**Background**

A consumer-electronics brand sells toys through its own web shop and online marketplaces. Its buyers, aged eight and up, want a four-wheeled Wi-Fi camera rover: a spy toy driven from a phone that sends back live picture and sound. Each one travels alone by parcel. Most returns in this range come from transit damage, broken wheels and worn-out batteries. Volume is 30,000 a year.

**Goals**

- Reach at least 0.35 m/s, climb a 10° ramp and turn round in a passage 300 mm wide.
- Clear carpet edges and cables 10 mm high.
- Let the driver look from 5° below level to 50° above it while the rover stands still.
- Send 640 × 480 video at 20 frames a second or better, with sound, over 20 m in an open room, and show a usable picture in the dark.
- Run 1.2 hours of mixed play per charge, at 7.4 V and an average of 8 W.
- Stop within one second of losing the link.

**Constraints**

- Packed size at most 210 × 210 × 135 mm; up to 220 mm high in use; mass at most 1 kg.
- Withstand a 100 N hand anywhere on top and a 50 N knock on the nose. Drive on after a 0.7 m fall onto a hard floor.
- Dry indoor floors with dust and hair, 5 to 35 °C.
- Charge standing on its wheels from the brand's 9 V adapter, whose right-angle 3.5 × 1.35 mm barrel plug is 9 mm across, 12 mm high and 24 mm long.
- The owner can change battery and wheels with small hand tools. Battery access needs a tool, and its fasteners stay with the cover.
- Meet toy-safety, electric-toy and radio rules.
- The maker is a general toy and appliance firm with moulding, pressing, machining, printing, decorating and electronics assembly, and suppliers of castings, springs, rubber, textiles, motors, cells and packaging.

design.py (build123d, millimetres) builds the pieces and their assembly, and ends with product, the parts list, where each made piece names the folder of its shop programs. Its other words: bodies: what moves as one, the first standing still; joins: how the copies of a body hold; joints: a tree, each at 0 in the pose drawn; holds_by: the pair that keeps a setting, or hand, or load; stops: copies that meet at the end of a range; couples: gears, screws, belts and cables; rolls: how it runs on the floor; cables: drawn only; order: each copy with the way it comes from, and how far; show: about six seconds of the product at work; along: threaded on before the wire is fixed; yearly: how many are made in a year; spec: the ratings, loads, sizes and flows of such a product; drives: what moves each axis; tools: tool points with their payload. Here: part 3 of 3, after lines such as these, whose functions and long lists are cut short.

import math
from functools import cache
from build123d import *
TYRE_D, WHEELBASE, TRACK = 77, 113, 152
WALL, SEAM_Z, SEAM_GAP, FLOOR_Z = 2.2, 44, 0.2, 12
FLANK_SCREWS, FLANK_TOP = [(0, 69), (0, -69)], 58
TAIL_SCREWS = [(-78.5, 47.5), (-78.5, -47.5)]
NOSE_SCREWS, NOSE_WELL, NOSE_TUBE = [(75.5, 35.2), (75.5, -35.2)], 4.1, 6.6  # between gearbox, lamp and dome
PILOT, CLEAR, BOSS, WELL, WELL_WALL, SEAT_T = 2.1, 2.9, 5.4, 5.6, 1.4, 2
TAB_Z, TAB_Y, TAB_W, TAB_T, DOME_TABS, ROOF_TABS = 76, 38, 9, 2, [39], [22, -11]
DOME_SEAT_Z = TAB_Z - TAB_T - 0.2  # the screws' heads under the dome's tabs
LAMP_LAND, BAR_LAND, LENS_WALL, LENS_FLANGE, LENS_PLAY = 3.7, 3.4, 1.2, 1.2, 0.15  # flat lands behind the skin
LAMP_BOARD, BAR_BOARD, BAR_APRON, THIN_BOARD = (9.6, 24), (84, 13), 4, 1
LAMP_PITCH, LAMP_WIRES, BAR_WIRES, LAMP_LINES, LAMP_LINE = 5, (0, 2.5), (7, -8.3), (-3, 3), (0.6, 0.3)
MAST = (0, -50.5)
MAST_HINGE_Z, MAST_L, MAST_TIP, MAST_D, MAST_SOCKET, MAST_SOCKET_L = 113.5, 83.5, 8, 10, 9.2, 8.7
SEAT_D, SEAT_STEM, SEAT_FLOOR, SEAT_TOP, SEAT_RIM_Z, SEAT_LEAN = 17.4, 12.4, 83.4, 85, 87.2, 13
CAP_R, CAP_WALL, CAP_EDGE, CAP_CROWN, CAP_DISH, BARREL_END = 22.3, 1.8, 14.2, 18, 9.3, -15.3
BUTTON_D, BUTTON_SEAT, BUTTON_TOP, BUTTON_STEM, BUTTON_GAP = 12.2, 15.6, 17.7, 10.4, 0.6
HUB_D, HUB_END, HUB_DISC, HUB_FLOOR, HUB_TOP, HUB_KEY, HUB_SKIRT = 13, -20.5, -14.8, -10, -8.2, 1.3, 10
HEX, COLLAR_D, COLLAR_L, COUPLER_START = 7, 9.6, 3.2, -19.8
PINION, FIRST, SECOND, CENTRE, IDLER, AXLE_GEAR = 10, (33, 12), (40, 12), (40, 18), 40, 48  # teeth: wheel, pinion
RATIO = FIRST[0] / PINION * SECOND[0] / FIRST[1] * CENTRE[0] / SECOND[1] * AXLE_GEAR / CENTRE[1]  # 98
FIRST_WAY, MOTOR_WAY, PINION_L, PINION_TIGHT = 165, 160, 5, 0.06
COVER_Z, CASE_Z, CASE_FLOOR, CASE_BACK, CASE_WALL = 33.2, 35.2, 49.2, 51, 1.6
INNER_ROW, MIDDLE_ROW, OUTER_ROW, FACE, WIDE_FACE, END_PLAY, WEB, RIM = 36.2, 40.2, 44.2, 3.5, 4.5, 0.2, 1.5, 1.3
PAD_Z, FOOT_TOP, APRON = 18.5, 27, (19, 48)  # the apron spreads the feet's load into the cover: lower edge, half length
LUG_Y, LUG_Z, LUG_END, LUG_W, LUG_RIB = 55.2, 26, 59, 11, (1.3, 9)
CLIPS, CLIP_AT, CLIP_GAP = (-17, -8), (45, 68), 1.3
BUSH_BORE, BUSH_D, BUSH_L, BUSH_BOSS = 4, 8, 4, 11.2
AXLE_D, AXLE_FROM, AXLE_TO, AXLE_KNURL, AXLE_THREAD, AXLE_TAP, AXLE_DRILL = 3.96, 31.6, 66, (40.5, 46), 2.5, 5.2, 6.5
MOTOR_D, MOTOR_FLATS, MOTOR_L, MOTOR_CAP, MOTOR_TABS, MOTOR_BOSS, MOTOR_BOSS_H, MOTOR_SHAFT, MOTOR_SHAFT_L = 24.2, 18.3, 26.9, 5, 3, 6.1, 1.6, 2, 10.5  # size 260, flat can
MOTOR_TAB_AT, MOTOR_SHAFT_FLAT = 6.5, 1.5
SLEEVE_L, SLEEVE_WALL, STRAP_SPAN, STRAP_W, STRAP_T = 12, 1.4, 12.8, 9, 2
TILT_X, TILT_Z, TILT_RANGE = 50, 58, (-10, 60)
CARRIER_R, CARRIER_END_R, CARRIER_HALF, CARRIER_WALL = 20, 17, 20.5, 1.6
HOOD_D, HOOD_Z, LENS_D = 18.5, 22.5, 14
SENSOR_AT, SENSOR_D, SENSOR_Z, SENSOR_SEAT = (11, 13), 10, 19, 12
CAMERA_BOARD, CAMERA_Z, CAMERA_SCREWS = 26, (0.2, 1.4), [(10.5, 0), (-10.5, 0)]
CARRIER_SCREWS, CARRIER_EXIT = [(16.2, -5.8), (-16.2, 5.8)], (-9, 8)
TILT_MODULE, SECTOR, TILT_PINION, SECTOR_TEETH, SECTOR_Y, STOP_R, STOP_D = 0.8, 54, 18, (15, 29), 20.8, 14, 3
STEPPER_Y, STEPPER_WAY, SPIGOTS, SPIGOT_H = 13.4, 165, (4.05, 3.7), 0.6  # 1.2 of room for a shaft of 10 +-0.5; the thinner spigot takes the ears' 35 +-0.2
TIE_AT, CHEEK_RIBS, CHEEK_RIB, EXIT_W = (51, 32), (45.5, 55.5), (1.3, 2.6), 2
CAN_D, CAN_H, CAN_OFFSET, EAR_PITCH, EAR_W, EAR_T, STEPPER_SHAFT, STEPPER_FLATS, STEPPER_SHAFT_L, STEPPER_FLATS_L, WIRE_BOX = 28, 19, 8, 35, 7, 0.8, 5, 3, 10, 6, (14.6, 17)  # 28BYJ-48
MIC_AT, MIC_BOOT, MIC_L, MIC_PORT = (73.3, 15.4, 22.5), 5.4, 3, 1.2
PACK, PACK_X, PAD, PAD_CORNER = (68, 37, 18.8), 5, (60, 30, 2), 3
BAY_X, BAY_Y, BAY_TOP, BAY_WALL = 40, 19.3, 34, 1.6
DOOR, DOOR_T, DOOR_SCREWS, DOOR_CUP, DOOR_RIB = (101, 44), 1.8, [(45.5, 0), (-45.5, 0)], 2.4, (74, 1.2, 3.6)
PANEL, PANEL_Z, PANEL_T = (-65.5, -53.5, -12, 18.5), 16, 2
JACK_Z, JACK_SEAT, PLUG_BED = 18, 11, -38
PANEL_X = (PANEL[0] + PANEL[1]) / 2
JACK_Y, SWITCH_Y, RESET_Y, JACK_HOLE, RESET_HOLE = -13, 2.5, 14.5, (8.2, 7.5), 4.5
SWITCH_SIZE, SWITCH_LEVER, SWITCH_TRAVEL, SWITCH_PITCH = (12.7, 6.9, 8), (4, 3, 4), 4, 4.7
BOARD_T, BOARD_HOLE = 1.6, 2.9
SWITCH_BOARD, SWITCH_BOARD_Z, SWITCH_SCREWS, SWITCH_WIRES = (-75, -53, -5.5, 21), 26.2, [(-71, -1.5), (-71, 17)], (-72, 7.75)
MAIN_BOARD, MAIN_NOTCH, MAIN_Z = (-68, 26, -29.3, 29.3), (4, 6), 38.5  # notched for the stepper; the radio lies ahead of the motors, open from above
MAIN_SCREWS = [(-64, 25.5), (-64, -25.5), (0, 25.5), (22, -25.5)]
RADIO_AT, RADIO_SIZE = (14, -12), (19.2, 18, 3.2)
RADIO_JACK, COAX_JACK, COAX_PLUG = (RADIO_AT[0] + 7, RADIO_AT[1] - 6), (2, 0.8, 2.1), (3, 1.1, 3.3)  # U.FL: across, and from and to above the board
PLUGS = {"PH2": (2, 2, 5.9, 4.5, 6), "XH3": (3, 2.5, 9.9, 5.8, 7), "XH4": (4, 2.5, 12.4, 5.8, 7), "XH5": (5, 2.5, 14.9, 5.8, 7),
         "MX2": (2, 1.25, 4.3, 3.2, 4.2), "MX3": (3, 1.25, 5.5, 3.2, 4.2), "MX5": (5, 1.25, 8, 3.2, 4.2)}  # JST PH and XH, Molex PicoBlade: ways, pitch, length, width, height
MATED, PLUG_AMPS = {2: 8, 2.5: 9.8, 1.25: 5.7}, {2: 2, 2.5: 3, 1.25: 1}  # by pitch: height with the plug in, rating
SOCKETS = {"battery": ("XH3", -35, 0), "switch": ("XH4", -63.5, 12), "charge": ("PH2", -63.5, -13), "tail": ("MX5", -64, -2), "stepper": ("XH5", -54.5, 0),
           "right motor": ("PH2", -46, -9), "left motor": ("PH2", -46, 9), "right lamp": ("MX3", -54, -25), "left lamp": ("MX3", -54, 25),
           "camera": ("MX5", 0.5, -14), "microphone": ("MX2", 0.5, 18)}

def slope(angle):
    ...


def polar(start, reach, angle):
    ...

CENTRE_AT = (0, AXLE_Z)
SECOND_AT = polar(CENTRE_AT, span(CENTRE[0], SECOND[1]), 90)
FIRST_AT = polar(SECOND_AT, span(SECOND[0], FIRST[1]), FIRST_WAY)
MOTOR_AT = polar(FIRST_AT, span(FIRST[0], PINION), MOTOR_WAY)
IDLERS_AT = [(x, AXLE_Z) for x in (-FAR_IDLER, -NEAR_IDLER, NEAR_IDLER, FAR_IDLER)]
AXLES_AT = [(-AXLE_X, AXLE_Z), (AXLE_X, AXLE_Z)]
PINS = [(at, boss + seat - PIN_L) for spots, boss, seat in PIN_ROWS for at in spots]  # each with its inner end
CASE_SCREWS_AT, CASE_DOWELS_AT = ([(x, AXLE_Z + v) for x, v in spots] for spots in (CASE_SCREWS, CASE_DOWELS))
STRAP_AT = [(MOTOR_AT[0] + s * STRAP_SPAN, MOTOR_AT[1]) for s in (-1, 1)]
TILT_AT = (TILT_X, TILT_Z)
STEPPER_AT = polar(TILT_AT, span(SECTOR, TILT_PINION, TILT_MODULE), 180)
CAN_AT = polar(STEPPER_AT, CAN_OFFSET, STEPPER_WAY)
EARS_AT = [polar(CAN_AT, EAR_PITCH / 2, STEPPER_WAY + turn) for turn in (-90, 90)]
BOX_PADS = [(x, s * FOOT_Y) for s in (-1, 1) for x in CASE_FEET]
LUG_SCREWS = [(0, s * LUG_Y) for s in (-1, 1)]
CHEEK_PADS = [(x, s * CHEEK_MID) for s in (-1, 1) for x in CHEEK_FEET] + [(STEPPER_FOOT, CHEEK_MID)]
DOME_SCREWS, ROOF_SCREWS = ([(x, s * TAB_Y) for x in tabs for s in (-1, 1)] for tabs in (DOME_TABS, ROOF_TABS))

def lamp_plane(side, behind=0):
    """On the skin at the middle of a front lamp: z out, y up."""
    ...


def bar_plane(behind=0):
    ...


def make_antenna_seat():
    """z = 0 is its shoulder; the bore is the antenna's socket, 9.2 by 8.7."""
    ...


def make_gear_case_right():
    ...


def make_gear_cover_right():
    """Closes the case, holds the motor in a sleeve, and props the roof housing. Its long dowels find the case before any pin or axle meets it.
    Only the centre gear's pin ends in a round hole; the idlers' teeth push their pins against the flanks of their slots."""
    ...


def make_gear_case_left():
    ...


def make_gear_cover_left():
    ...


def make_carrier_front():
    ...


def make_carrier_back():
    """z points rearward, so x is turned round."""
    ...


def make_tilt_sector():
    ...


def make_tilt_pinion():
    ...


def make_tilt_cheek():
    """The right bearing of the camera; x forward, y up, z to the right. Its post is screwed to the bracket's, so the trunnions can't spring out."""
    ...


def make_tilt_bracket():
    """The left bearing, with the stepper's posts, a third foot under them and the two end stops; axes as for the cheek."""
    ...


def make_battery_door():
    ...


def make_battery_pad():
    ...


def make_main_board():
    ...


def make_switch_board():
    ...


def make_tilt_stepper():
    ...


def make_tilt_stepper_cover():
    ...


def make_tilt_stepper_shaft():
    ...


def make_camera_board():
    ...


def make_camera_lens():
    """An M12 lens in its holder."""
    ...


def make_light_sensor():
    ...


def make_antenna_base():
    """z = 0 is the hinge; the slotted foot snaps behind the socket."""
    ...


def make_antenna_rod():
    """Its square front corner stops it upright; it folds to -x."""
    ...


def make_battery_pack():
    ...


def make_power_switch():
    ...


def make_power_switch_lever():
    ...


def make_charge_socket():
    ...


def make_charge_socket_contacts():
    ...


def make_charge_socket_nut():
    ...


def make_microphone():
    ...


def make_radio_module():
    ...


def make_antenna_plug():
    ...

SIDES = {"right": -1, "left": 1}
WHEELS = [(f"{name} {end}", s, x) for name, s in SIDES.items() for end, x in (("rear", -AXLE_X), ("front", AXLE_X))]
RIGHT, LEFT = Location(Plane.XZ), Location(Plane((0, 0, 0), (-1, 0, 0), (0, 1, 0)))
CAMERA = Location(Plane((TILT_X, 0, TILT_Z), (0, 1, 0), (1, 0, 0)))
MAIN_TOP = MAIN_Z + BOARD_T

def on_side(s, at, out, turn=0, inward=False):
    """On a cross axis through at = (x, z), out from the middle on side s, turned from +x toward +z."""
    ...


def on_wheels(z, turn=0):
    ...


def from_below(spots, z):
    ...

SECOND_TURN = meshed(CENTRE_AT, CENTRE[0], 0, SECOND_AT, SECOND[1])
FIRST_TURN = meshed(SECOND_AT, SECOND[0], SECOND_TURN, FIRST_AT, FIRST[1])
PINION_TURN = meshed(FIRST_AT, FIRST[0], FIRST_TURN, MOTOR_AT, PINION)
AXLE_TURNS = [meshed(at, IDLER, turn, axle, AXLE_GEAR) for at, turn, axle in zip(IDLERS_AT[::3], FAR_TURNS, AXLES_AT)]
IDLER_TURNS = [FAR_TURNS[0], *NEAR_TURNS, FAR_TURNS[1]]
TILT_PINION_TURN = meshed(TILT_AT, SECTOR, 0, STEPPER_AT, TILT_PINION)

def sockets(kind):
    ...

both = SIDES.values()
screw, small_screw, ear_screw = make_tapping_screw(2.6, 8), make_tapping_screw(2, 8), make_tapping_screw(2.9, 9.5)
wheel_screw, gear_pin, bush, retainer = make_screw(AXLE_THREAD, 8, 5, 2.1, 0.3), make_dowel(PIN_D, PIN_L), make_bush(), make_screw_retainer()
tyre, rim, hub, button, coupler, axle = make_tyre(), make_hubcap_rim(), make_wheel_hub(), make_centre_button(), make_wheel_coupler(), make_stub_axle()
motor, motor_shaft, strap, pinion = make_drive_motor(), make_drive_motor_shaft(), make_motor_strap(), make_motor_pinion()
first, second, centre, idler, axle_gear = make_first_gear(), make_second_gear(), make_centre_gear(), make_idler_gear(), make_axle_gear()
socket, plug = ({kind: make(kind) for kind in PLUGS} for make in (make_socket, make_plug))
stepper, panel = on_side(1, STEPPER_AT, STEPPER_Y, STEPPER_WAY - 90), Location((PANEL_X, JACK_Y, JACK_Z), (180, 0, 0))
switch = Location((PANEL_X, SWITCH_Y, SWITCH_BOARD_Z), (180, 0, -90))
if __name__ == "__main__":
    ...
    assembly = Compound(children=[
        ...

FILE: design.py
        Location((*MAST, SEAT_FLOOR)) * make_antenna_seat(),  # Antenna seat-1
        Location((*MAST, MAST_HINGE_Z)) * make_antenna_base(),  # Antenna base-1
        Location((*MAST, MAST_HINGE_Z)) * make_antenna_rod(),  # Antenna rod-1
        *[place * tyre for place in on_wheels(0)],  # Tyre
        *[place * rim for place in on_wheels(0)],  # Hubcap rim
        *[place * hub for place in on_wheels(0)],  # Wheel hub
        *[place * button for place in on_wheels(BUTTON_SEAT)],  # Centre button
        *[place * coupler for place in on_wheels(COUPLER_START)],  # Wheel coupler
        *[place * wheel_screw for place in on_wheels(HUB_TOP + CAP_WALL)],  # Wheel screw
        *[place * axle for place in on_wheels(AXLE_FROM - TRACK / 2)],  # Stub axle
        *[on_side(s, at, OUTER_ROW, turn) * axle_gear for s in both for at, turn in zip(AXLES_AT, AXLE_TURNS)],  # Axle gear
        *[on_side(s, at, out) * bush for s in both for out in (CASE_FLOOR, CASE_Z - BUSH_L) for at in AXLES_AT],  # Bush
        RIGHT * make_gear_case_right(),  # Gear case right-1
        LEFT * make_gear_case_left(),  # Gear case left-1
        RIGHT * make_gear_cover_right(),  # Gear cover right-1
        LEFT * make_gear_cover_left(),  # Gear cover left-1
        *[on_side(s, at, end) * gear_pin for s in both for at, end in PINS],  # Gear pin
        *[on_side(s, at, OUTER_ROW, turn) * idler for s in both for at, turn in zip(IDLERS_AT, IDLER_TURNS)],  # Idler gear
        *[on_side(s, CENTRE_AT, MIDDLE_ROW) * centre for s in both],  # Centre gear
        *[on_side(s, SECOND_AT, INNER_ROW, SECOND_TURN) * second for s in both],  # Second gear
        *[on_side(s, FIRST_AT, MIDDLE_ROW + FACE, FIRST_TURN, True) * first for s in both],  # First gear
        *[on_side(s, MOTOR_AT, MIDDLE_ROW + FACE - PINION_L, PINION_TURN) * pinion for s in both],  # Motor pinion
        *[on_side(s, MOTOR_AT, COVER_Z, 90) * motor for s in both],  # Drive motor
        *[on_side(s, MOTOR_AT, COVER_Z, PINION_TURN) * motor_shaft for s in both],  # Drive motor shaft
        *[on_side(s, MOTOR_AT, COVER_Z - MOTOR_L, 0, True) * strap for s in both],  # Motor strap
        *[on_side(s, at, COVER_Z - MOTOR_L - STRAP_T, 0, True) * screw for s in both for at in STRAP_AT],  # Strap screw
        *[on_side(s, at, COVER_Z, 0, True) * screw for s in both for at in CASE_SCREWS_AT],  # Gearbox screw
        *[place * screw for place in from_below(BOX_PADS + CHEEK_PADS, PAD_Z - SEAT_T)],  # Floor screw
        *[Location((x, y, LUG_Z + SEAT_T + 0.12)) * screw for x, y in LUG_SCREWS],  # Lug screw
        *[place * screw for place in from_below(FLANK_SCREWS, FLANK_TOP - SEAT_T) + from_below(TAIL_SCREWS, SEAM_Z - SEAT_T)],  # Shell screw
        *[place * small_screw for place in from_below(NOSE_SCREWS, SEAM_Z - SEAT_T)],  # Nose screw
        *[place * screw for place in from_below(ROOF_SCREWS, TAB_Z - TAB_T) + from_below(DOME_SCREWS, DOME_SEAT_Z)],  # Dome screw
        RIGHT * make_tilt_bracket(),  # Tilt bracket-1
        RIGHT * make_tilt_cheek(),  # Tilt cheek-1
        on_side(-1, TIE_AT, SEAT_T) * screw,  # Tie screw-1
        CAMERA * make_carrier_front(),  # Carrier front-1
        CAMERA * Location((0, 0, 0), (0, 180, 0)) * make_carrier_back(),  # Carrier back-1
        CAMERA * make_camera_board(),  # Camera board-1
        CAMERA * make_camera_lens(),  # Camera lens-1
        CAMERA * Location((*SENSOR_AT, SENSOR_SEAT - 1)) * make_light_sensor(),  # Light sensor-1
        *[CAMERA * place * small_screw for place in from_below(CAMERA_SCREWS, CAMERA_Z[0]) + from_below(CARRIER_SCREWS, -CARRIER_WALL)],  # Camera screw
        on_side(1, TILT_AT, SECTOR_Y + FACE, 0, True) * make_tilt_sector(),  # Tilt sector-1
        on_side(1, STEPPER_AT, STEPPER_Y + STEPPER_SHAFT_L, TILT_PINION_TURN, True) * make_tilt_pinion(),  # Tilt pinion-1
        stepper * make_tilt_stepper(),  # Tilt stepper-1
        stepper * make_tilt_stepper_cover(),  # Tilt stepper cover-1
        on_side(1, STEPPER_AT, STEPPER_Y, TILT_PINION_TURN) * make_tilt_stepper_shaft(),  # Tilt stepper shaft-1
        *[on_side(1, at, STEPPER_Y - EAR_T, 0, True) * ear_screw for at in EARS_AT],  # Stepper screw
        Location(Plane(MIC_AT, (0, 1, 0), (1, 0, 0))) * make_microphone(),  # Microphone-1
        Location((0, 0, MAIN_Z)) * make_main_board(),  # Main board-1
        Location((*RADIO_AT, MAIN_TOP)) * make_radio_module(),  # Radio module-1
        Location((*RADIO_JACK, MAIN_TOP)) * make_antenna_plug(),  # Antenna plug-1
        *[place * socket["PH2"] for place in sockets("PH2")],  # Socket PH2
        *[place * socket["XH3"] for place in sockets("XH3")],  # Socket XH3
        *[place * socket["XH4"] for place in sockets("XH4")],  # Socket XH4
        *[place * socket["XH5"] for place in sockets("XH5")],  # Socket XH5
        *[place * socket["MX2"] for place in sockets("MX2")],  # Socket MX2
        *[place * socket["MX3"] for place in sockets("MX3")],  # Socket MX3
        *[place * socket["MX5"] for place in sockets("MX5")],  # Socket MX5
        *[place * plug["PH2"] for place in sockets("PH2")],  # Plug PH2
        *[place * plug["XH3"] for place in sockets("XH3")],  # Plug XH3
        *[place * plug["XH4"] for place in sockets("XH4")],  # Plug XH4
        *[place * plug["XH5"] for place in sockets("XH5")],  # Plug XH5
        *[place * plug["MX2"] for place in sockets("MX2")],  # Plug MX2
        *[place * plug["MX3"] for place in sockets("MX3")],  # Plug MX3
        *[place * plug["MX5"] for place in sockets("MX5")],  # Plug MX5
        Location((0, 0, SWITCH_BOARD_Z)) * make_switch_board(),  # Switch board-1
        switch * make_power_switch(),  # Power switch-1
        switch * make_power_switch_lever(),  # Power switch lever-1
        *[Location((x, y, z + BOARD_T)) * screw for spots, z in ((MAIN_SCREWS, MAIN_Z), (SWITCH_SCREWS, SWITCH_BOARD_Z)) for x, y in spots],  # Board screw
        panel * make_charge_socket(),  # Charge socket-1
        panel * make_charge_socket_contacts(),  # Charge socket contacts-1
        panel * make_charge_socket_nut(),  # Charge socket nut-1
        Location((PACK_X, 0, BAY_TOP - PAD[2])) * make_battery_pad(),  # Battery pad-1
        Location((PACK_X, 0, FLOOR_Z + DOOR_T)) * make_battery_pack(),  # Battery pack-1
        Location((0, 0, FLOOR_Z)) * make_battery_door(),  # Battery door-1
        *[place * screw for place in from_below(DOOR_SCREWS, FLOOR_Z + DOOR_CUP + 0.2)],  # Door screw
        *[place * retainer for place in from_below(DOOR_SCREWS, FLOOR_Z + DOOR_T + DOOR_CUP - 0.05)],  # Screw retainer
    ])


# ======== The product

X, Y, Z = Vector(1, 0, 0), Vector(0, 1, 0), Vector(0, 0, 1)
MOTOR_RPM, MOTOR_TORQUE, MOTOR_PER_AMP, MOTOR_IDLE = 13000, 0.0016, 0.0051, 0.12  # at 7.4 V: free speed, rated N m, N m an ampere, amperes running free
MOTOR_LIMIT, MESH_YIELD = 1, 0.92  # the amperes at which its bridge chops; a mesh with its pin's friction
MOTOR_STALL = MOTOR_PER_AMP * (MOTOR_LIMIT - MOTOR_IDLE)
STEPPER_RPM, STEPPER_TORQUE = 15, 0.034 * 4.1 / 5  # its driver drops 0.9 V
WHEEL_STALL, TILT_STALL = round(MOTOR_STALL * RATIO * MESH_YIELD ** 6, 2), round(STEPPER_TORQUE * SECTOR / TILT_PINION * MESH_YIELD, 2)
WHEEL_BODY = ("Tyre", "Hubcap rim", "Wheel hub", "Centre button", "Wheel coupler", "Wheel screw", "Stub axle", "Axle gear")
WHITE, BLACK, CASE_GREY, NATURAL = "#eceef1 plastic", "#151517 plastic", "#55585c plastic", "#f1ecdc plastic"


def copies(name, *numbers):
    return [f"{name}-{n}" for n in numbers]


def put(what, way=None, travel=30):
    return {"put": [what] if isinstance(what, str) else what, **({"from": list(way), "travel": travel} if way else {})}


def made(name, material, finish, **more):
    return {name: {"folder": name.lower().replace(" ", "_"), "material": material, "finish": finish, **more}}


def bought(name, sold_as, material, finish, grams, **more):
    return {name: {"bought": sold_as, "material": material, "finish": finish, "grams": grams, **more}}


def mate(part, name):
    """The socket or plug of that lead."""
    kind = SOCKETS[name][0]
    return f"{part} {kind}-{[n for n, s in SOCKETS.items() if s[0] == kind].index(name) + 1}"

def drive_train(side):
    """Bodies, joints, couples, joins and steps of one side's gearbox."""
    s, n = SIDES[side], list(SIDES).index(side) + 1
    rear, front, out = 2 * n - 1, 2 * n, Y * s
    idlers = copies("Idler gear", *range(4 * n - 3, 4 * n + 1))
    pins, bushes = copies("Gear pin", *range(7 * n - 6, 7 * n + 1)), copies("Bush", *range(4 * n - 3, 4 * n + 1))
    case, cover = f"Gear case {side}-1", f"Gear cover {side}-1"
    links = {"rear wheel": (AXLES_AT[0], [f"{piece}-{rear}" for piece in reversed(WHEEL_BODY)]), "front wheel": (AXLES_AT[1], [f"{piece}-{front}" for piece in reversed(WHEEL_BODY)]),
             **{f"idler {k + 1}": (at, [idlers[k]]) for k, at in enumerate(IDLERS_AT)},
             "centre gear": (CENTRE_AT, [f"Centre gear-{n}"]), "second gear": (SECOND_AT, [f"Second gear-{n}"]), "first gear": (FIRST_AT, [f"First gear-{n}"]),
             "rotor": (MOTOR_AT, [f"Motor pinion-{n}", f"Drive motor shaft-{n}"])}
    meshes = [("rear wheel", AXLE_GEAR, "idler 1", IDLER), ("idler 1", IDLER, "idler 2", IDLER), ("idler 2", IDLER, "centre gear", CENTRE[1]), ("centre gear", CENTRE[1], "idler 3", IDLER),
              ("idler 3", IDLER, "idler 4", IDLER), ("idler 4", IDLER, "front wheel", AXLE_GEAR), ("centre gear", CENTRE[0], "second gear", SECOND[1]),
              ("second gear", SECOND[0], "first gear", FIRST[1]), ("first gear", FIRST[0], "rotor", PINION)]
    return {
        "bodies": {f"{side} {name}": its for name, (_, its) in links.items()},
        "joints": [{"name": f"{side} {name}", "type": "hinge", "on": "chassis", "moves": f"{side} {name}", "at": [x, s * MIDDLE_ROW, z], "axis": Y} for name, ((x, z), _) in links.items()],
        "couples": [{"follows": f"{side} {b}", "drive": f"{side} {a}", "ratio": -za / zb, "between": [links[b][1][0], links[a][1][0]]} for a, za, b, zb in meshes],
        # Pins and bushes are pressed only to stay put while the case is open; once it is shut, shoulders hold them both ways.
        "joins": [*[[pin, case, "press"] for pin in pins], *[[b, host, "press"] for b, host in zip(bushes, (case, case, cover, cover))], [f"Motor pinion-{n}", f"Drive motor shaft-{n}", "press"],
                  *[[f"{a}-{k}", f"{b}-{k}", "press"] for k in (rear, front) for a, b in (("Axle gear", "Stub axle"), ("Wheel coupler", "Stub axle"), ("Tyre", "Hubcap rim"))],
                  *[[f"Centre button-{k}", f"Hubcap rim-{k}", "snap"] for k in (rear, front)]],
        "steps": [*[{"group": f"axle {k}", "steps": [put(f"Stub axle-{k}"), put(f"Axle gear-{k}", -out)]} for k in (rear, front)],
                  {"group": f"{side} cover", "steps": [put(cover), put(bushes[2:], out), put([f"Drive motor-{n}", f"Drive motor shaft-{n}"], -out, 40), put(f"Motor strap-{n}", -out),
                                                       put(copies("Strap screw", rear, front), -out), put(f"Motor pinion-{n}", out)]},
                  {"group": f"{side} gearbox", "steps": [put(case), put(bushes[:2], -out), put(pins, -out), *[put(idler, -out) for idler in idlers], put(f"@axle {rear}", -out, 40), put(f"@axle {front}", -out, 40),
                                                         *[put(f"{gear} gear-{n}", -out) for gear in ("Centre", "First", "Second")], put(f"@{side} cover", -out),
                                                         put(copies("Gearbox screw", *range(4 * n - 3, 4 * n + 1)), -out), put(copies("Wheel coupler", rear, front), out)]},
                  put(f"@{side} gearbox", Z, 70), put(f"Lug screw-{n}", Z, 50)]}


def wheel_steps(k, s):
    return [{"group": f"wheel {k}", "steps": [put(f"Hubcap rim-{k}"), put(f"Wheel hub-{k}", Y * -s), put(f"Tyre-{k}", Y * s, 40)]},
            put(f"@wheel {k}", Y * s), put(f"Wheel screw-{k}", Y * s, 40), put(f"Centre button-{k}", Y * s)]


def lead(d, colour, *corners, bodies=()):
    """A cable through these corners, each rounded to a little over three diameters. bodies: what carries the first corners, if not the chassis."""
    corners = [Vector(c) for c in corners]
    ways = [(b - a).normalized() for a, b in zip(corners, corners[1:])]
    on = [*bodies, *["chassis"] * len(corners)]
    through = [[on[0], corners[0], ways[0]]]
    for k, (corner, before, after) in enumerate(zip(corners[1:], ways, ways[1:]), 1):
        back = 3.3 * d * slope(before.get_angle(after) / 2)
        through += [[on[k], corner - before * back, before], [on[k], corner + after * back, after]]
    return {"d": d, "finish": f"{colour} plastic", "through": [*through, [on[len(corners) - 1], corners[-1], ways[-1]]]}


def into(name, z, aside=0):
    """The last two corners of a lead: in line with its plug at height z, and the plug's back."""
    kind, x, y = SOCKETS[name]
    high = MATED[PLUGS[kind][1]]
    return (x, y + aside, z), (x, y + aside, MAIN_Z - high if name == "battery" else MAIN_TOP + high)


def motor_lead(side, way, colour):
    start = Vector(MOTOR_AT[0] - 1, SIDES[side] * (COVER_Z - MOTOR_L - MOTOR_TABS + 0.6), MOTOR_AT[1] + way * MOTOR_TAB_AT)
    return lead(1.2, colour, start, start - X * 16, *into(f"{side} motor", start.Z, way * SIDES[side]))


def pack_lead(d, colour, y, z, loop_y, loop_z, pin):
    x = SOCKETS["battery"][1]
    return lead(d, colour, (PACK_X - PACK[0] / 2, y, z), (x, y, z), (x, loop_y, z), (x, loop_y, loop_z), *into("battery", loop_z, pin))


def lamp_lead(side):
    s = SIDES[side]
    plane = lamp_plane(s, LAMP_LAND + LENS_FLANGE + THIN_BOARD)
    start = plane.from_local_coords(LAMP_WIRES)
    turn = start - plane.z_dir * 5
    return lead(1.4, "red", start, turn, (turn.X, turn.Y, 58), (32, s * 44, 58), (17, s * CLIP_AT[0], CLIP_AT[1]), (-36, s * CLIP_AT[0], CLIP_AT[1]), *into(f"{side} lamp", 62))


LINERS = copies("Arch liner", 1, 2) + copies("Arch liner mirrored", 1, 2)
TRAINS = [drive_train(side) for side in SIDES]
TAIL_WIRES = bar_plane(BAR_LAND + LENS_FLANGE + THIN_BOARD).from_local_coords(BAR_WIRES)
STEPPER_WIRES, EXIT_Y, EXIT_Z = polar(CAN_AT, WIRE_BOX[1], STEPPER_WAY), CARRIER_EXIT[0], TILT_Z + CARRIER_EXIT[1]
ANTENNA, DRIVE_MOTOR = "2.4 GHz swivel dipole antenna, snap-in, with friction hinge and U.FL lead", "small brushed DC motor 260, flat can, 7.4 V, 13000 rpm, 1.6 mN m at 0.43 A, 2 mm shaft with a flat"
STEPPER, CAMERA_UNIT = "small geared stepper 5 V, 1:64, can 28 mm, shaft 5 mm", "USB camera module, 640 x 480 at 25 frames a second, 5 V 0.5 W, M12 lens, with pads for a light sensor"
SLIDE_SWITCH, CHARGE_SOCKET = "slide switch SPDT, 12.7 x 6.9, 4 mm travel, lever 4", "DC barrel socket, panel 3.5 x 1.35, M8, 12 V 1 A"

product = {
    "name": "Wi-Fi camera rover",
    "yearly": 30000,
    "pieces": {
        **made("Lower tub", "ABS", WHITE), **made("Upper shell", "ABS", WHITE), **made("Arch liner", "ABS", WHITE), **made("Arch liner mirrored", "ABS", WHITE), **made("Battery door", "ABS", WHITE),
        **made("Dome", "PC", "#3a3d45 clear plastic"), **made("Roof housing", "PC", "#45474e plastic"), **made("Antenna seat", "ABS", BLACK),
        **made("Front lens", "PC", "#c4121c clear plastic", set=True), **made("Rear lens", "PC", "#6e1216 clear plastic", set=True),
        **made("Tyre", "TPE", "black rubber"), **made("Hubcap rim", "ABS", WHITE), **made("Wheel hub", "ABS", "#8e1c16 plastic"), **made("Centre button", "ABS", WHITE),
        **made("Wheel coupler", "PA6", BLACK),
        **made("Stub axle", "free-cutting steel 11SMnPb30", "nickel", threads=[{"male": False, "d": AXLE_THREAD, "pitch": 0.45, "from": [0, 0, AXLE_TO - AXLE_FROM], "to": [0, 0, AXLE_TO - AXLE_FROM - AXLE_TAP]}]),
        **made("Gear case right", "ABS", CASE_GREY), **made("Gear case left", "ABS", CASE_GREY), **made("Gear cover right", "ABS", CASE_GREY), **made("Gear cover left", "ABS", CASE_GREY),
        **made("Motor strap", "ABS", CASE_GREY), **made("Motor pinion", "PA6", NATURAL), **made("First gear", "acetal (POM)", "white plastic"), **made("Second gear", "PA6", NATURAL),
        **made("Centre gear", "acetal (POM)", "white plastic"), **made("Idler gear", "PA6", NATURAL), **made("Axle gear", "acetal (POM)", "white plastic"),
        **made("Carrier front", "ABS", BLACK), **made("Carrier back", "ABS", BLACK), **made("Tilt bracket", "ABS", BLACK), **made("Tilt cheek", "ABS", BLACK),
        **made("Tilt sector", "acetal (POM)", BLACK), **made("Tilt pinion", "PA6", BLACK), **made("Battery pad", "foam", "dark grey foam"),
        **made("Main board", "FR4", "green"), **made("Switch board", "FR4", "green"), **made("Front lamp board", "FR4", "white"), **made("Rear lamp board", "FR4", "white"),
        **bought("Antenna base", ANTENNA, "PC-ABS", BLACK, 2), **bought("Antenna rod", ANTENNA, "TPU over a brass dipole", BLACK, 5),
        **bought("Drive motor", DRIVE_MOTOR, "steel", "zinc steel", 28), **bought("Drive motor shaft", DRIVE_MOTOR, "steel", "steel", 0.29),
        **bought("Tilt stepper", STEPPER, "zinc steel", "zinc steel", 38), **bought("Tilt stepper cover", STEPPER, "ABS", "blue plastic", 1), **bought("Tilt stepper shaft", STEPPER, "steel", "steel", 2),
        **bought("Camera board", CAMERA_UNIT, "glass epoxy board", "green", 2.5), **bought("Camera lens", CAMERA_UNIT, "PC and glass", "#26282e plastic", 4),
        **bought("Light sensor", "ambient light sensor 5 mm, blind to infrared, 3.3 V", "epoxy", "#6b5560 plastic", 0.3),
        **bought("Antenna plug", "U.FL plug, crimped on the 1.13 coaxial lead", "brass", "gold", 0.1), **bought("Screw retainer", "retaining washer for a 2.6 screw, 5 x 0.4", "PA6", NATURAL, 0.01),
        **bought("Microphone", "electret microphone 4 x 1.5 in a rubber boot, 2 V", "rubber", "black rubber", 0.2),
        **bought("Radio module", "Wi-Fi module ESP32-S3-WROOM-1U, 3.3 V 0.5 A, 8 MB flash and RAM", "glass epoxy board, steel can", "nickel", 2.2),
        **bought("Battery pack", "lithium-ion pack 2 x 18650, 7.4 V 1500 mAh, with protection board, balancer and thermistor", "steel cells in a PVC sleeve", "blue plastic", 80),
        **bought("Power switch", SLIDE_SWITCH, "zinc steel", "zinc steel", 1.54), **bought("Power switch lever", SLIDE_SWITCH, "acetal (POM)", BLACK, 0.3),
        **bought("Charge socket", CHARGE_SOCKET, "PA6-GF30", BLACK, 0.79, threads=[{"male": True, "d": 8, "pitch": 0.75, "from": [0, 0, -12], "to": [0, 0, 0]}]),
        **bought("Charge socket contacts", CHARGE_SOCKET, "brass", "nickel", 0.18),
        **bought("Charge socket nut", CHARGE_SOCKET, "brass", "nickel", 0.62, threads=[{"male": False, "d": 8, "pitch": 0.75, "from": [0, 0, -3.9], "to": [0, 0, -2.1]}]),
        **bought("Bush", "sintered bronze bush 4 x 8 x 4", "sintered bronze", "bronze", 1),
        **{f"{part} {kind}": {"bought": f"keyed {what}, {ways} ways at {pitch} mm, {PLUG_AMPS[pitch]} A", "material": "PA6", "finish": NATURAL, "grams": round(0.05 * ways * pitch, 2)}
           for kind, (ways, pitch, *_) in PLUGS.items() for part, what in (("Socket", "board header"), ("Plug", "crimp plug"))},
        **{f"{use} screw": {"bought": "TAPPING 2.6x8"} for use in ("Strap", "Gearbox", "Floor", "Lug", "Tie", "Shell", "Dome", "Board", "Door")},
        **{f"{use} screw": {"bought": "TAPPING 2x8"} for use in ("Camera", "Nose")}, "Stepper screw": {"bought": "TAPPING 2.9x9.5"}, "Gear pin": {"bought": "ISO2338 2x14"},
        "Wheel screw": {"bought": "ISO7045 M2.5x8"},  # bought with a nylon locking patch, which the name can't say
    },
    "bodies": {
        "chassis": ["Lower tub-1"], **TRAINS[0]["bodies"], **TRAINS[1]["bodies"],
        "camera": ["Carrier front-1", "Carrier back-1", "Camera board-1", "Camera lens-1", "Light sensor-1", "Tilt sector-1", *copies("Camera screw", 1, 2, 3, 4)],
        "tilt rotor": ["Tilt pinion-1", "Tilt stepper shaft-1"], "antenna": ["Antenna rod-1"], "switch lever": ["Power switch lever-1"],
    },
    "joins": [
        *TRAINS[0]["joins"], *TRAINS[1]["joins"],
        *[[liner, "Upper shell-1", "glue"] for liner in LINERS],  # in their sockets, so that they stay when the shell is turned over; the tub then traps them
        *[[f"Front lens-{n}", f"Front lamp board-{n}", "stake"] for n in (1, 2)], ["Rear lens-1", "Rear lamp board-1", "stake"],
        ["Antenna seat-1", "Upper shell-1", "glue"], ["Antenna base-1", "Antenna seat-1", "snap"],
        ["Light sensor-1", "Carrier front-1", "glue"], ["Tilt sector-1", "Carrier front-1", "press"], ["Tilt pinion-1", "Tilt stepper shaft-1", "press"],
        ["Microphone-1", "Lower tub-1", "glue"], ["Battery pad-1", "Lower tub-1", "glue"],
        *[[f"Screw retainer-{n}", f"Door screw-{n}", "press"] for n in (1, 2)],
        ["Antenna plug-1", "Radio module-1", "press"], ["Radio module-1", "Main board-1", "solder"], ["Power switch-1", "Switch board-1", "solder"],
        *[[mate("Socket", name), "Main board-1", "solder"] for name in SOCKETS],
        *[[mate("Plug", name), mate("Socket", name), "press"] for name in SOCKETS],  # they hold by contacts and a friction lock, and pull out by hand
    ],
    "joints": [
        *TRAINS[0]["joints"], *TRAINS[1]["joints"],
        {"name": "camera tilt", "type": "hinge", "on": "chassis", "moves": "camera", "at": [TILT_X, 0, TILT_Z], "axis": -Y, "range": TILT_RANGE},
        {"name": "tilt rotor", "type": "hinge", "on": "chassis", "moves": "tilt rotor", "at": [STEPPER_AT[0], SECTOR_Y, STEPPER_AT[1]], "axis": -Y},
        {"name": "antenna fold", "type": "hinge", "on": "chassis", "moves": "antenna", "at": [*MAST, MAST_HINGE_Z], "axis": -Y, "range": [0, 90], "holds_by": ["Antenna rod-1", "Antenna base-1"]},
        {"name": "power", "type": "slide", "on": "chassis", "moves": "switch lever", "at": [PANEL_X, SWITCH_Y, PANEL_Z], "axis": Y, "range": [0, SWITCH_TRAVEL], "holds_by": ["Power switch lever-1", "Power switch-1"]},
    ],
    "stops": [*[{"joint": "camera tilt", "at": end, "between": ["Tilt sector-1", "Tilt bracket-1"]} for end in TILT_RANGE],
              *[{"joint": "antenna fold", "at": end, "between": ["Antenna rod-1", "Antenna base-1"]} for end in (0, 90)],
              *[{"joint": "power", "at": end, "between": ["Power switch lever-1", "Power switch-1"]} for end in (0, SWITCH_TRAVEL)]],
    "couples": [*TRAINS[0]["couples"], *TRAINS[1]["couples"], {"follows": "tilt rotor", "drive": "camera tilt", "ratio": -SECTOR / TILT_PINION, "between": ["Tilt pinion-1", "Tilt sector-1"]}],
    # A side gives 0.095 N m for good. It needs 0.036 on a slope of 10 degrees, 0.042 to bring rover and rotor to 0.43 m/s in half a second, and 0.07 to 0.09 to spin on the spot (friction 0.8 to 1).
    # The controller reads each motor's current. While both sides run the same way it holds them to 0.1 N m, less than the 0.125 that would climb a wall; a side that stays at its limit for a second is switched off.
    "drives": [
        *[{"joint": f"{side} rear wheel", "by": [f"Drive motor-{n}", f"Drive motor shaft-{n}"], "rated": round(MOTOR_TORQUE * RATIO * MESH_YIELD ** 6, 3),
           "peak": WHEEL_STALL, "speed": round(0.8 * MOTOR_RPM / RATIO * 6), "brake": False} for n, side in enumerate(SIDES, 1)],
        {"joint": "camera tilt", "by": ["Tilt stepper-1", "Tilt stepper shaft-1"], "rated": round(TILT_STALL / 2, 2), "peak": TILT_STALL,
         "speed": STEPPER_RPM * 6 * TILT_PINION / SECTOR, "brake": False},
    ],
    "tools": [{"on": "Camera lens-1", "at": [TILT_X + HOOD_Z, 0, TILT_Z], "payload_kg": 0}],
    "rolls": {"along": X, "wheels": [[f"{name} wheel", f"Tyre-{k}"] for k, (name, _, _) in enumerate(WHEELS, 1)]},
    # Rails. Pack: 7.4 V, 2.6 A with both motors at their limit, through a 3 A resettable fuse, XH plugs (3 A) and the slide switch (3 A), which cuts everything but the charger.
    #   5 V, 2 A from a step-down converter: stepper 0.2 A, camera 0.1 A, night lamps 0.08 A, red front lamps 0.02 A; behind it a linear regulator and a filter for the microphone alone.
    #   3.3 V, 2 A from a converter of its own: radio 0.5 A, motion controller, tail lamps, light sensor.
    #   Charge: 9 V, 0.45 A from the socket, through a fuse and a clamp diode, to an 8.4 V charger. The pack's thermistor, on the white lead, stops it below 0 and above 45 C.
    # Drive motors: a DRV8847 (1 A a bridge, 2 A peak) chops each at 1 A, and the controller reads its shunts; red and black lead to a PH plug (2 A). Stepper: ULN2003, five leads to an XH plug.
    # Camera and light sensor: USB and the radio's converter input, five-core lead with a loop behind the carrier. Tail lamps: shift register, five-core lead.
    # Front lamps, each one red and two infrared LEDs: two ULN2003 switches, three-core lead. The night light thus starts outside the dome, which can't mirror it into the lens.
    # Microphone: amplifier and the radio's converter input, twin lead. Reset button: with the switch's four leads. Antenna: 1.13 coaxial lead to the radio's U.FL jack.
    # There are no brakes, encoders, fans or stop button: the motion controller shorts the motors 0.5 s after the link is lost.
    # The antenna's 200 long lead lets the shell stand beside the tub while its plug is pressed on; the pack's loops let the pack come out first.
    "cables": [
        *[motor_lead(side, way, colour) for side in SIDES for way, colour in ((1, "red"), (-1, "black"))],
        *[lamp_lead(side) for side in SIDES],
        *[pack_lead(*its) for its in ((1.4, "red", -7, 28, -15.5, 17, -2.5), (1.4, "black", 7, 28, 15.5, 17, 0), (0.8, "white", 7, 25.5, 13, 19.5, 2.5))],
        *[lead(1.4, colour, (SWITCH_WIRES[0], SWITCH_WIRES[1] + 2.5 * k, SWITCH_BOARD_Z + BOARD_T), (SWITCH_WIRES[0], SWITCH_WIRES[1] + 2.5 * k, 56), *into("switch", 56, 2.5 * k))
          for k, colour in zip((-1.5, -0.5, 0.5, 1.5), ("red", "orange", "white", "black"))],
        *[lead(1.2, colour, (PANEL_X - 0.8, JACK_Y + y, JACK_Z + 15.5), (-72, JACK_Y + y, JACK_Z + 15.5), (-72, JACK_Y + y, 54), *into("charge", 54, aside))
          for y, aside, colour in ((0, -1, "red"), (2.6, 1, "black"))],  # from the centre pin and the sleeve
        lead(1.6, "grey", TAIL_WIRES, TAIL_WIRES + X * 6, (TAIL_WIRES.X + 6, TAIL_WIRES.Y, 57), *into("tail", 57)),
        *[lead(1, colour, (STEPPER_WIRES[0], 1.1 * k, STEPPER_WIRES[1]), (STEPPER_WIRES[0] - 15, 1.1 * k, STEPPER_WIRES[1] + 4), (-42, 1.1 * k, STEPPER_WIRES[1] + 4), *into("stepper", STEPPER_WIRES[1] + 4, 2.5 * k))
          for k, colour in enumerate(("blue", "pink", "yellow", "orange", "red"), -2)],
        lead(2.2, "black", (TILT_X + CAMERA_Z[0] - 4.2, EXIT_Y, EXIT_Z), (TILT_X - CARRIER_R - 6, EXIT_Y, EXIT_Z), (18, -14, 86), *into("camera", 86), bodies=["camera"] * 2),
        lead(1.2, "red", (TILT_X + SENSOR_SEAT - 5, SENSOR_AT[0], TILT_Z + SENSOR_AT[1]), (TILT_X + CAMERA_Z[1], SENSOR_AT[0], TILT_Z + SENSOR_AT[1] - 1.5), bodies=["camera"] * 2),
        lead(1.2, "white", MIC_AT, (44, *MIC_AT[1:]), (44, 18, 37), (16, 18, 37), (16, 18, 51), *into("microphone", 51)),
        lead(1.13, "grey", (*MAST, SEAT_TOP + 2), (*MAST, 70.3), (MAST[0], -23, 70.3), (MAST[0], -21, 86), (-28, -16, 86), (-28, -6, 86), (28, -6, 93), (28, RADIO_JACK[1], 85),
             (28, RADIO_JACK[1], MAIN_TOP + 2.55), (RADIO_JACK[0] + COAX_PLUG[0], RADIO_JACK[1], MAIN_TOP + 2.55)),
    ],
    # To change the main board, both gearboxes lift out first, on three screws each. Leads are soldered and plugged as their pieces go in
    "order": [
        put("Lower tub-1"), put(["Charge socket-1", "Charge socket contacts-1"], -Z), put("Charge socket nut-1", Z, 50),
        {"group": "switch board", "steps": [put("Switch board-1"), put(["Power switch-1", "Power switch lever-1"], -Z)]},
        put("@switch board", Z, 50), put(copies("Board screw", 5, 6), Z, 40), put("Microphone-1", Z, 40),
        *[step for n, s in enumerate(SIDES.values(), 1) for step in (
            {"group": f"lamp {n}", "steps": [put(f"Front lens-{n}"), put(f"Front lamp board-{n}", -lamp_plane(s).z_dir, 10)]}, put(f"@lamp {n}", Z))],
        {"group": "tail lamp", "steps": [put("Rear lens-1"), put("Rear lamp board-1", X, 10)]}, put("@tail lamp", Z),
        {"group": "main board", "steps": [put("Main board-1"), put(["Radio module-1", *[mate("Socket", name) for name in SOCKETS if name != "battery"]], Z), put(mate("Socket", "battery"), -Z)]},
        put("@main board", Z, 40), put(copies("Board screw", 1, 2, 3, 4), Z),
        *TRAINS[0]["steps"], *TRAINS[1]["steps"], put(copies("Floor screw", 1, 2, 3, 4), -Z),
        {"group": "carrier", "steps": [put("Carrier front-1"), put("Light sensor-1", -X), put(["Camera board-1", "Camera lens-1"], -X), put(copies("Camera screw", 1, 2), -X),
                                       put("Carrier back-1", -X), put(copies("Camera screw", 3, 4), -X), put("Tilt sector-1", Y, 15)]},
        {"group": "stepper", "steps": [put(["Tilt stepper-1", "Tilt stepper cover-1", "Tilt stepper shaft-1"]), put("Tilt pinion-1", Y, 15)]},
        {"group": "tilt unit", "steps": [put("Tilt bracket-1"), put("@stepper", -Y), put(copies("Stepper screw", 1, 2), -Y), put("@carrier", -Y, 50), put("Tilt cheek-1", -Y, 30), put("Tie screw-1", -Y, 40)]},
        put("@tilt unit", Z, 70), put(copies("Floor screw", 5, 6, 7, 8, 9), -Z), put([mate("Plug", name) for name in SOCKETS if name != "battery"], Z, 40),
        {"group": "top", "steps": [put("Upper shell-1"), put(LINERS, -Z, 50),
                                   put("Roof housing-1", -Z, 70), put("Dome-1", -Z, 70), put(copies("Dome screw", *range(1, 7)), -Z, 40),
                                   put("Antenna seat-1", Z), put(["Antenna base-1", "Antenna rod-1"], Z)]},
        put("Antenna plug-1", Z, 60), put("@top", Z, 70), put(copies("Shell screw", 1, 2, 3, 4) + copies("Nose screw", 1, 2), -Z, 60),
        put("Battery pad-1", -Z), put(mate("Plug", "battery"), -Z), put("Battery pack-1", -Z),
        {"group": "door", "steps": [put("Battery door-1"), put(copies("Door screw", 1, 2), -Z), put(copies("Screw retainer", 1, 2), Z)]}, put("@door", -Z, 20),
        *[step for k, (_, s, _) in enumerate(WHEELS, 1) for step in wheel_steps(k, s)],
    ],
    "show": [
        {"move": {"roll": 200}, "seconds": 1.5}, {"move": {"camera tilt": TILT_RANGE[1]}, "light": True, "seconds": 2},
        {"move": {"camera tilt": TILT_RANGE[0], "antenna fold": 90}, "seconds": 2.3}, {"move": {"roll": 0, "camera tilt": 0, "antenna fold": 0}, "seconds": 1.5},
    ],
    "spec": {"grams": 800, "size": [WHEELBASE + TYRE_D, TRACK + 2 * CAP_CROWN, MAST_HINGE_Z + MAST_L], "volts": 7.4, "watts": 8, "run_hours": 1.2,
             "loads": [{"on": "Upper shell-1", "newtons": 100, "way": -Z}, {"on": "Roof housing-1", "newtons": 100, "way": -Z}, {"on": "Dome-1", "newtons": 50, "way": -X},  # a hand on top; a knock on the nose
                       *[{"joint": f"{side} rear wheel", "newton_metres": WHEEL_STALL} for side in SIDES]]},
}
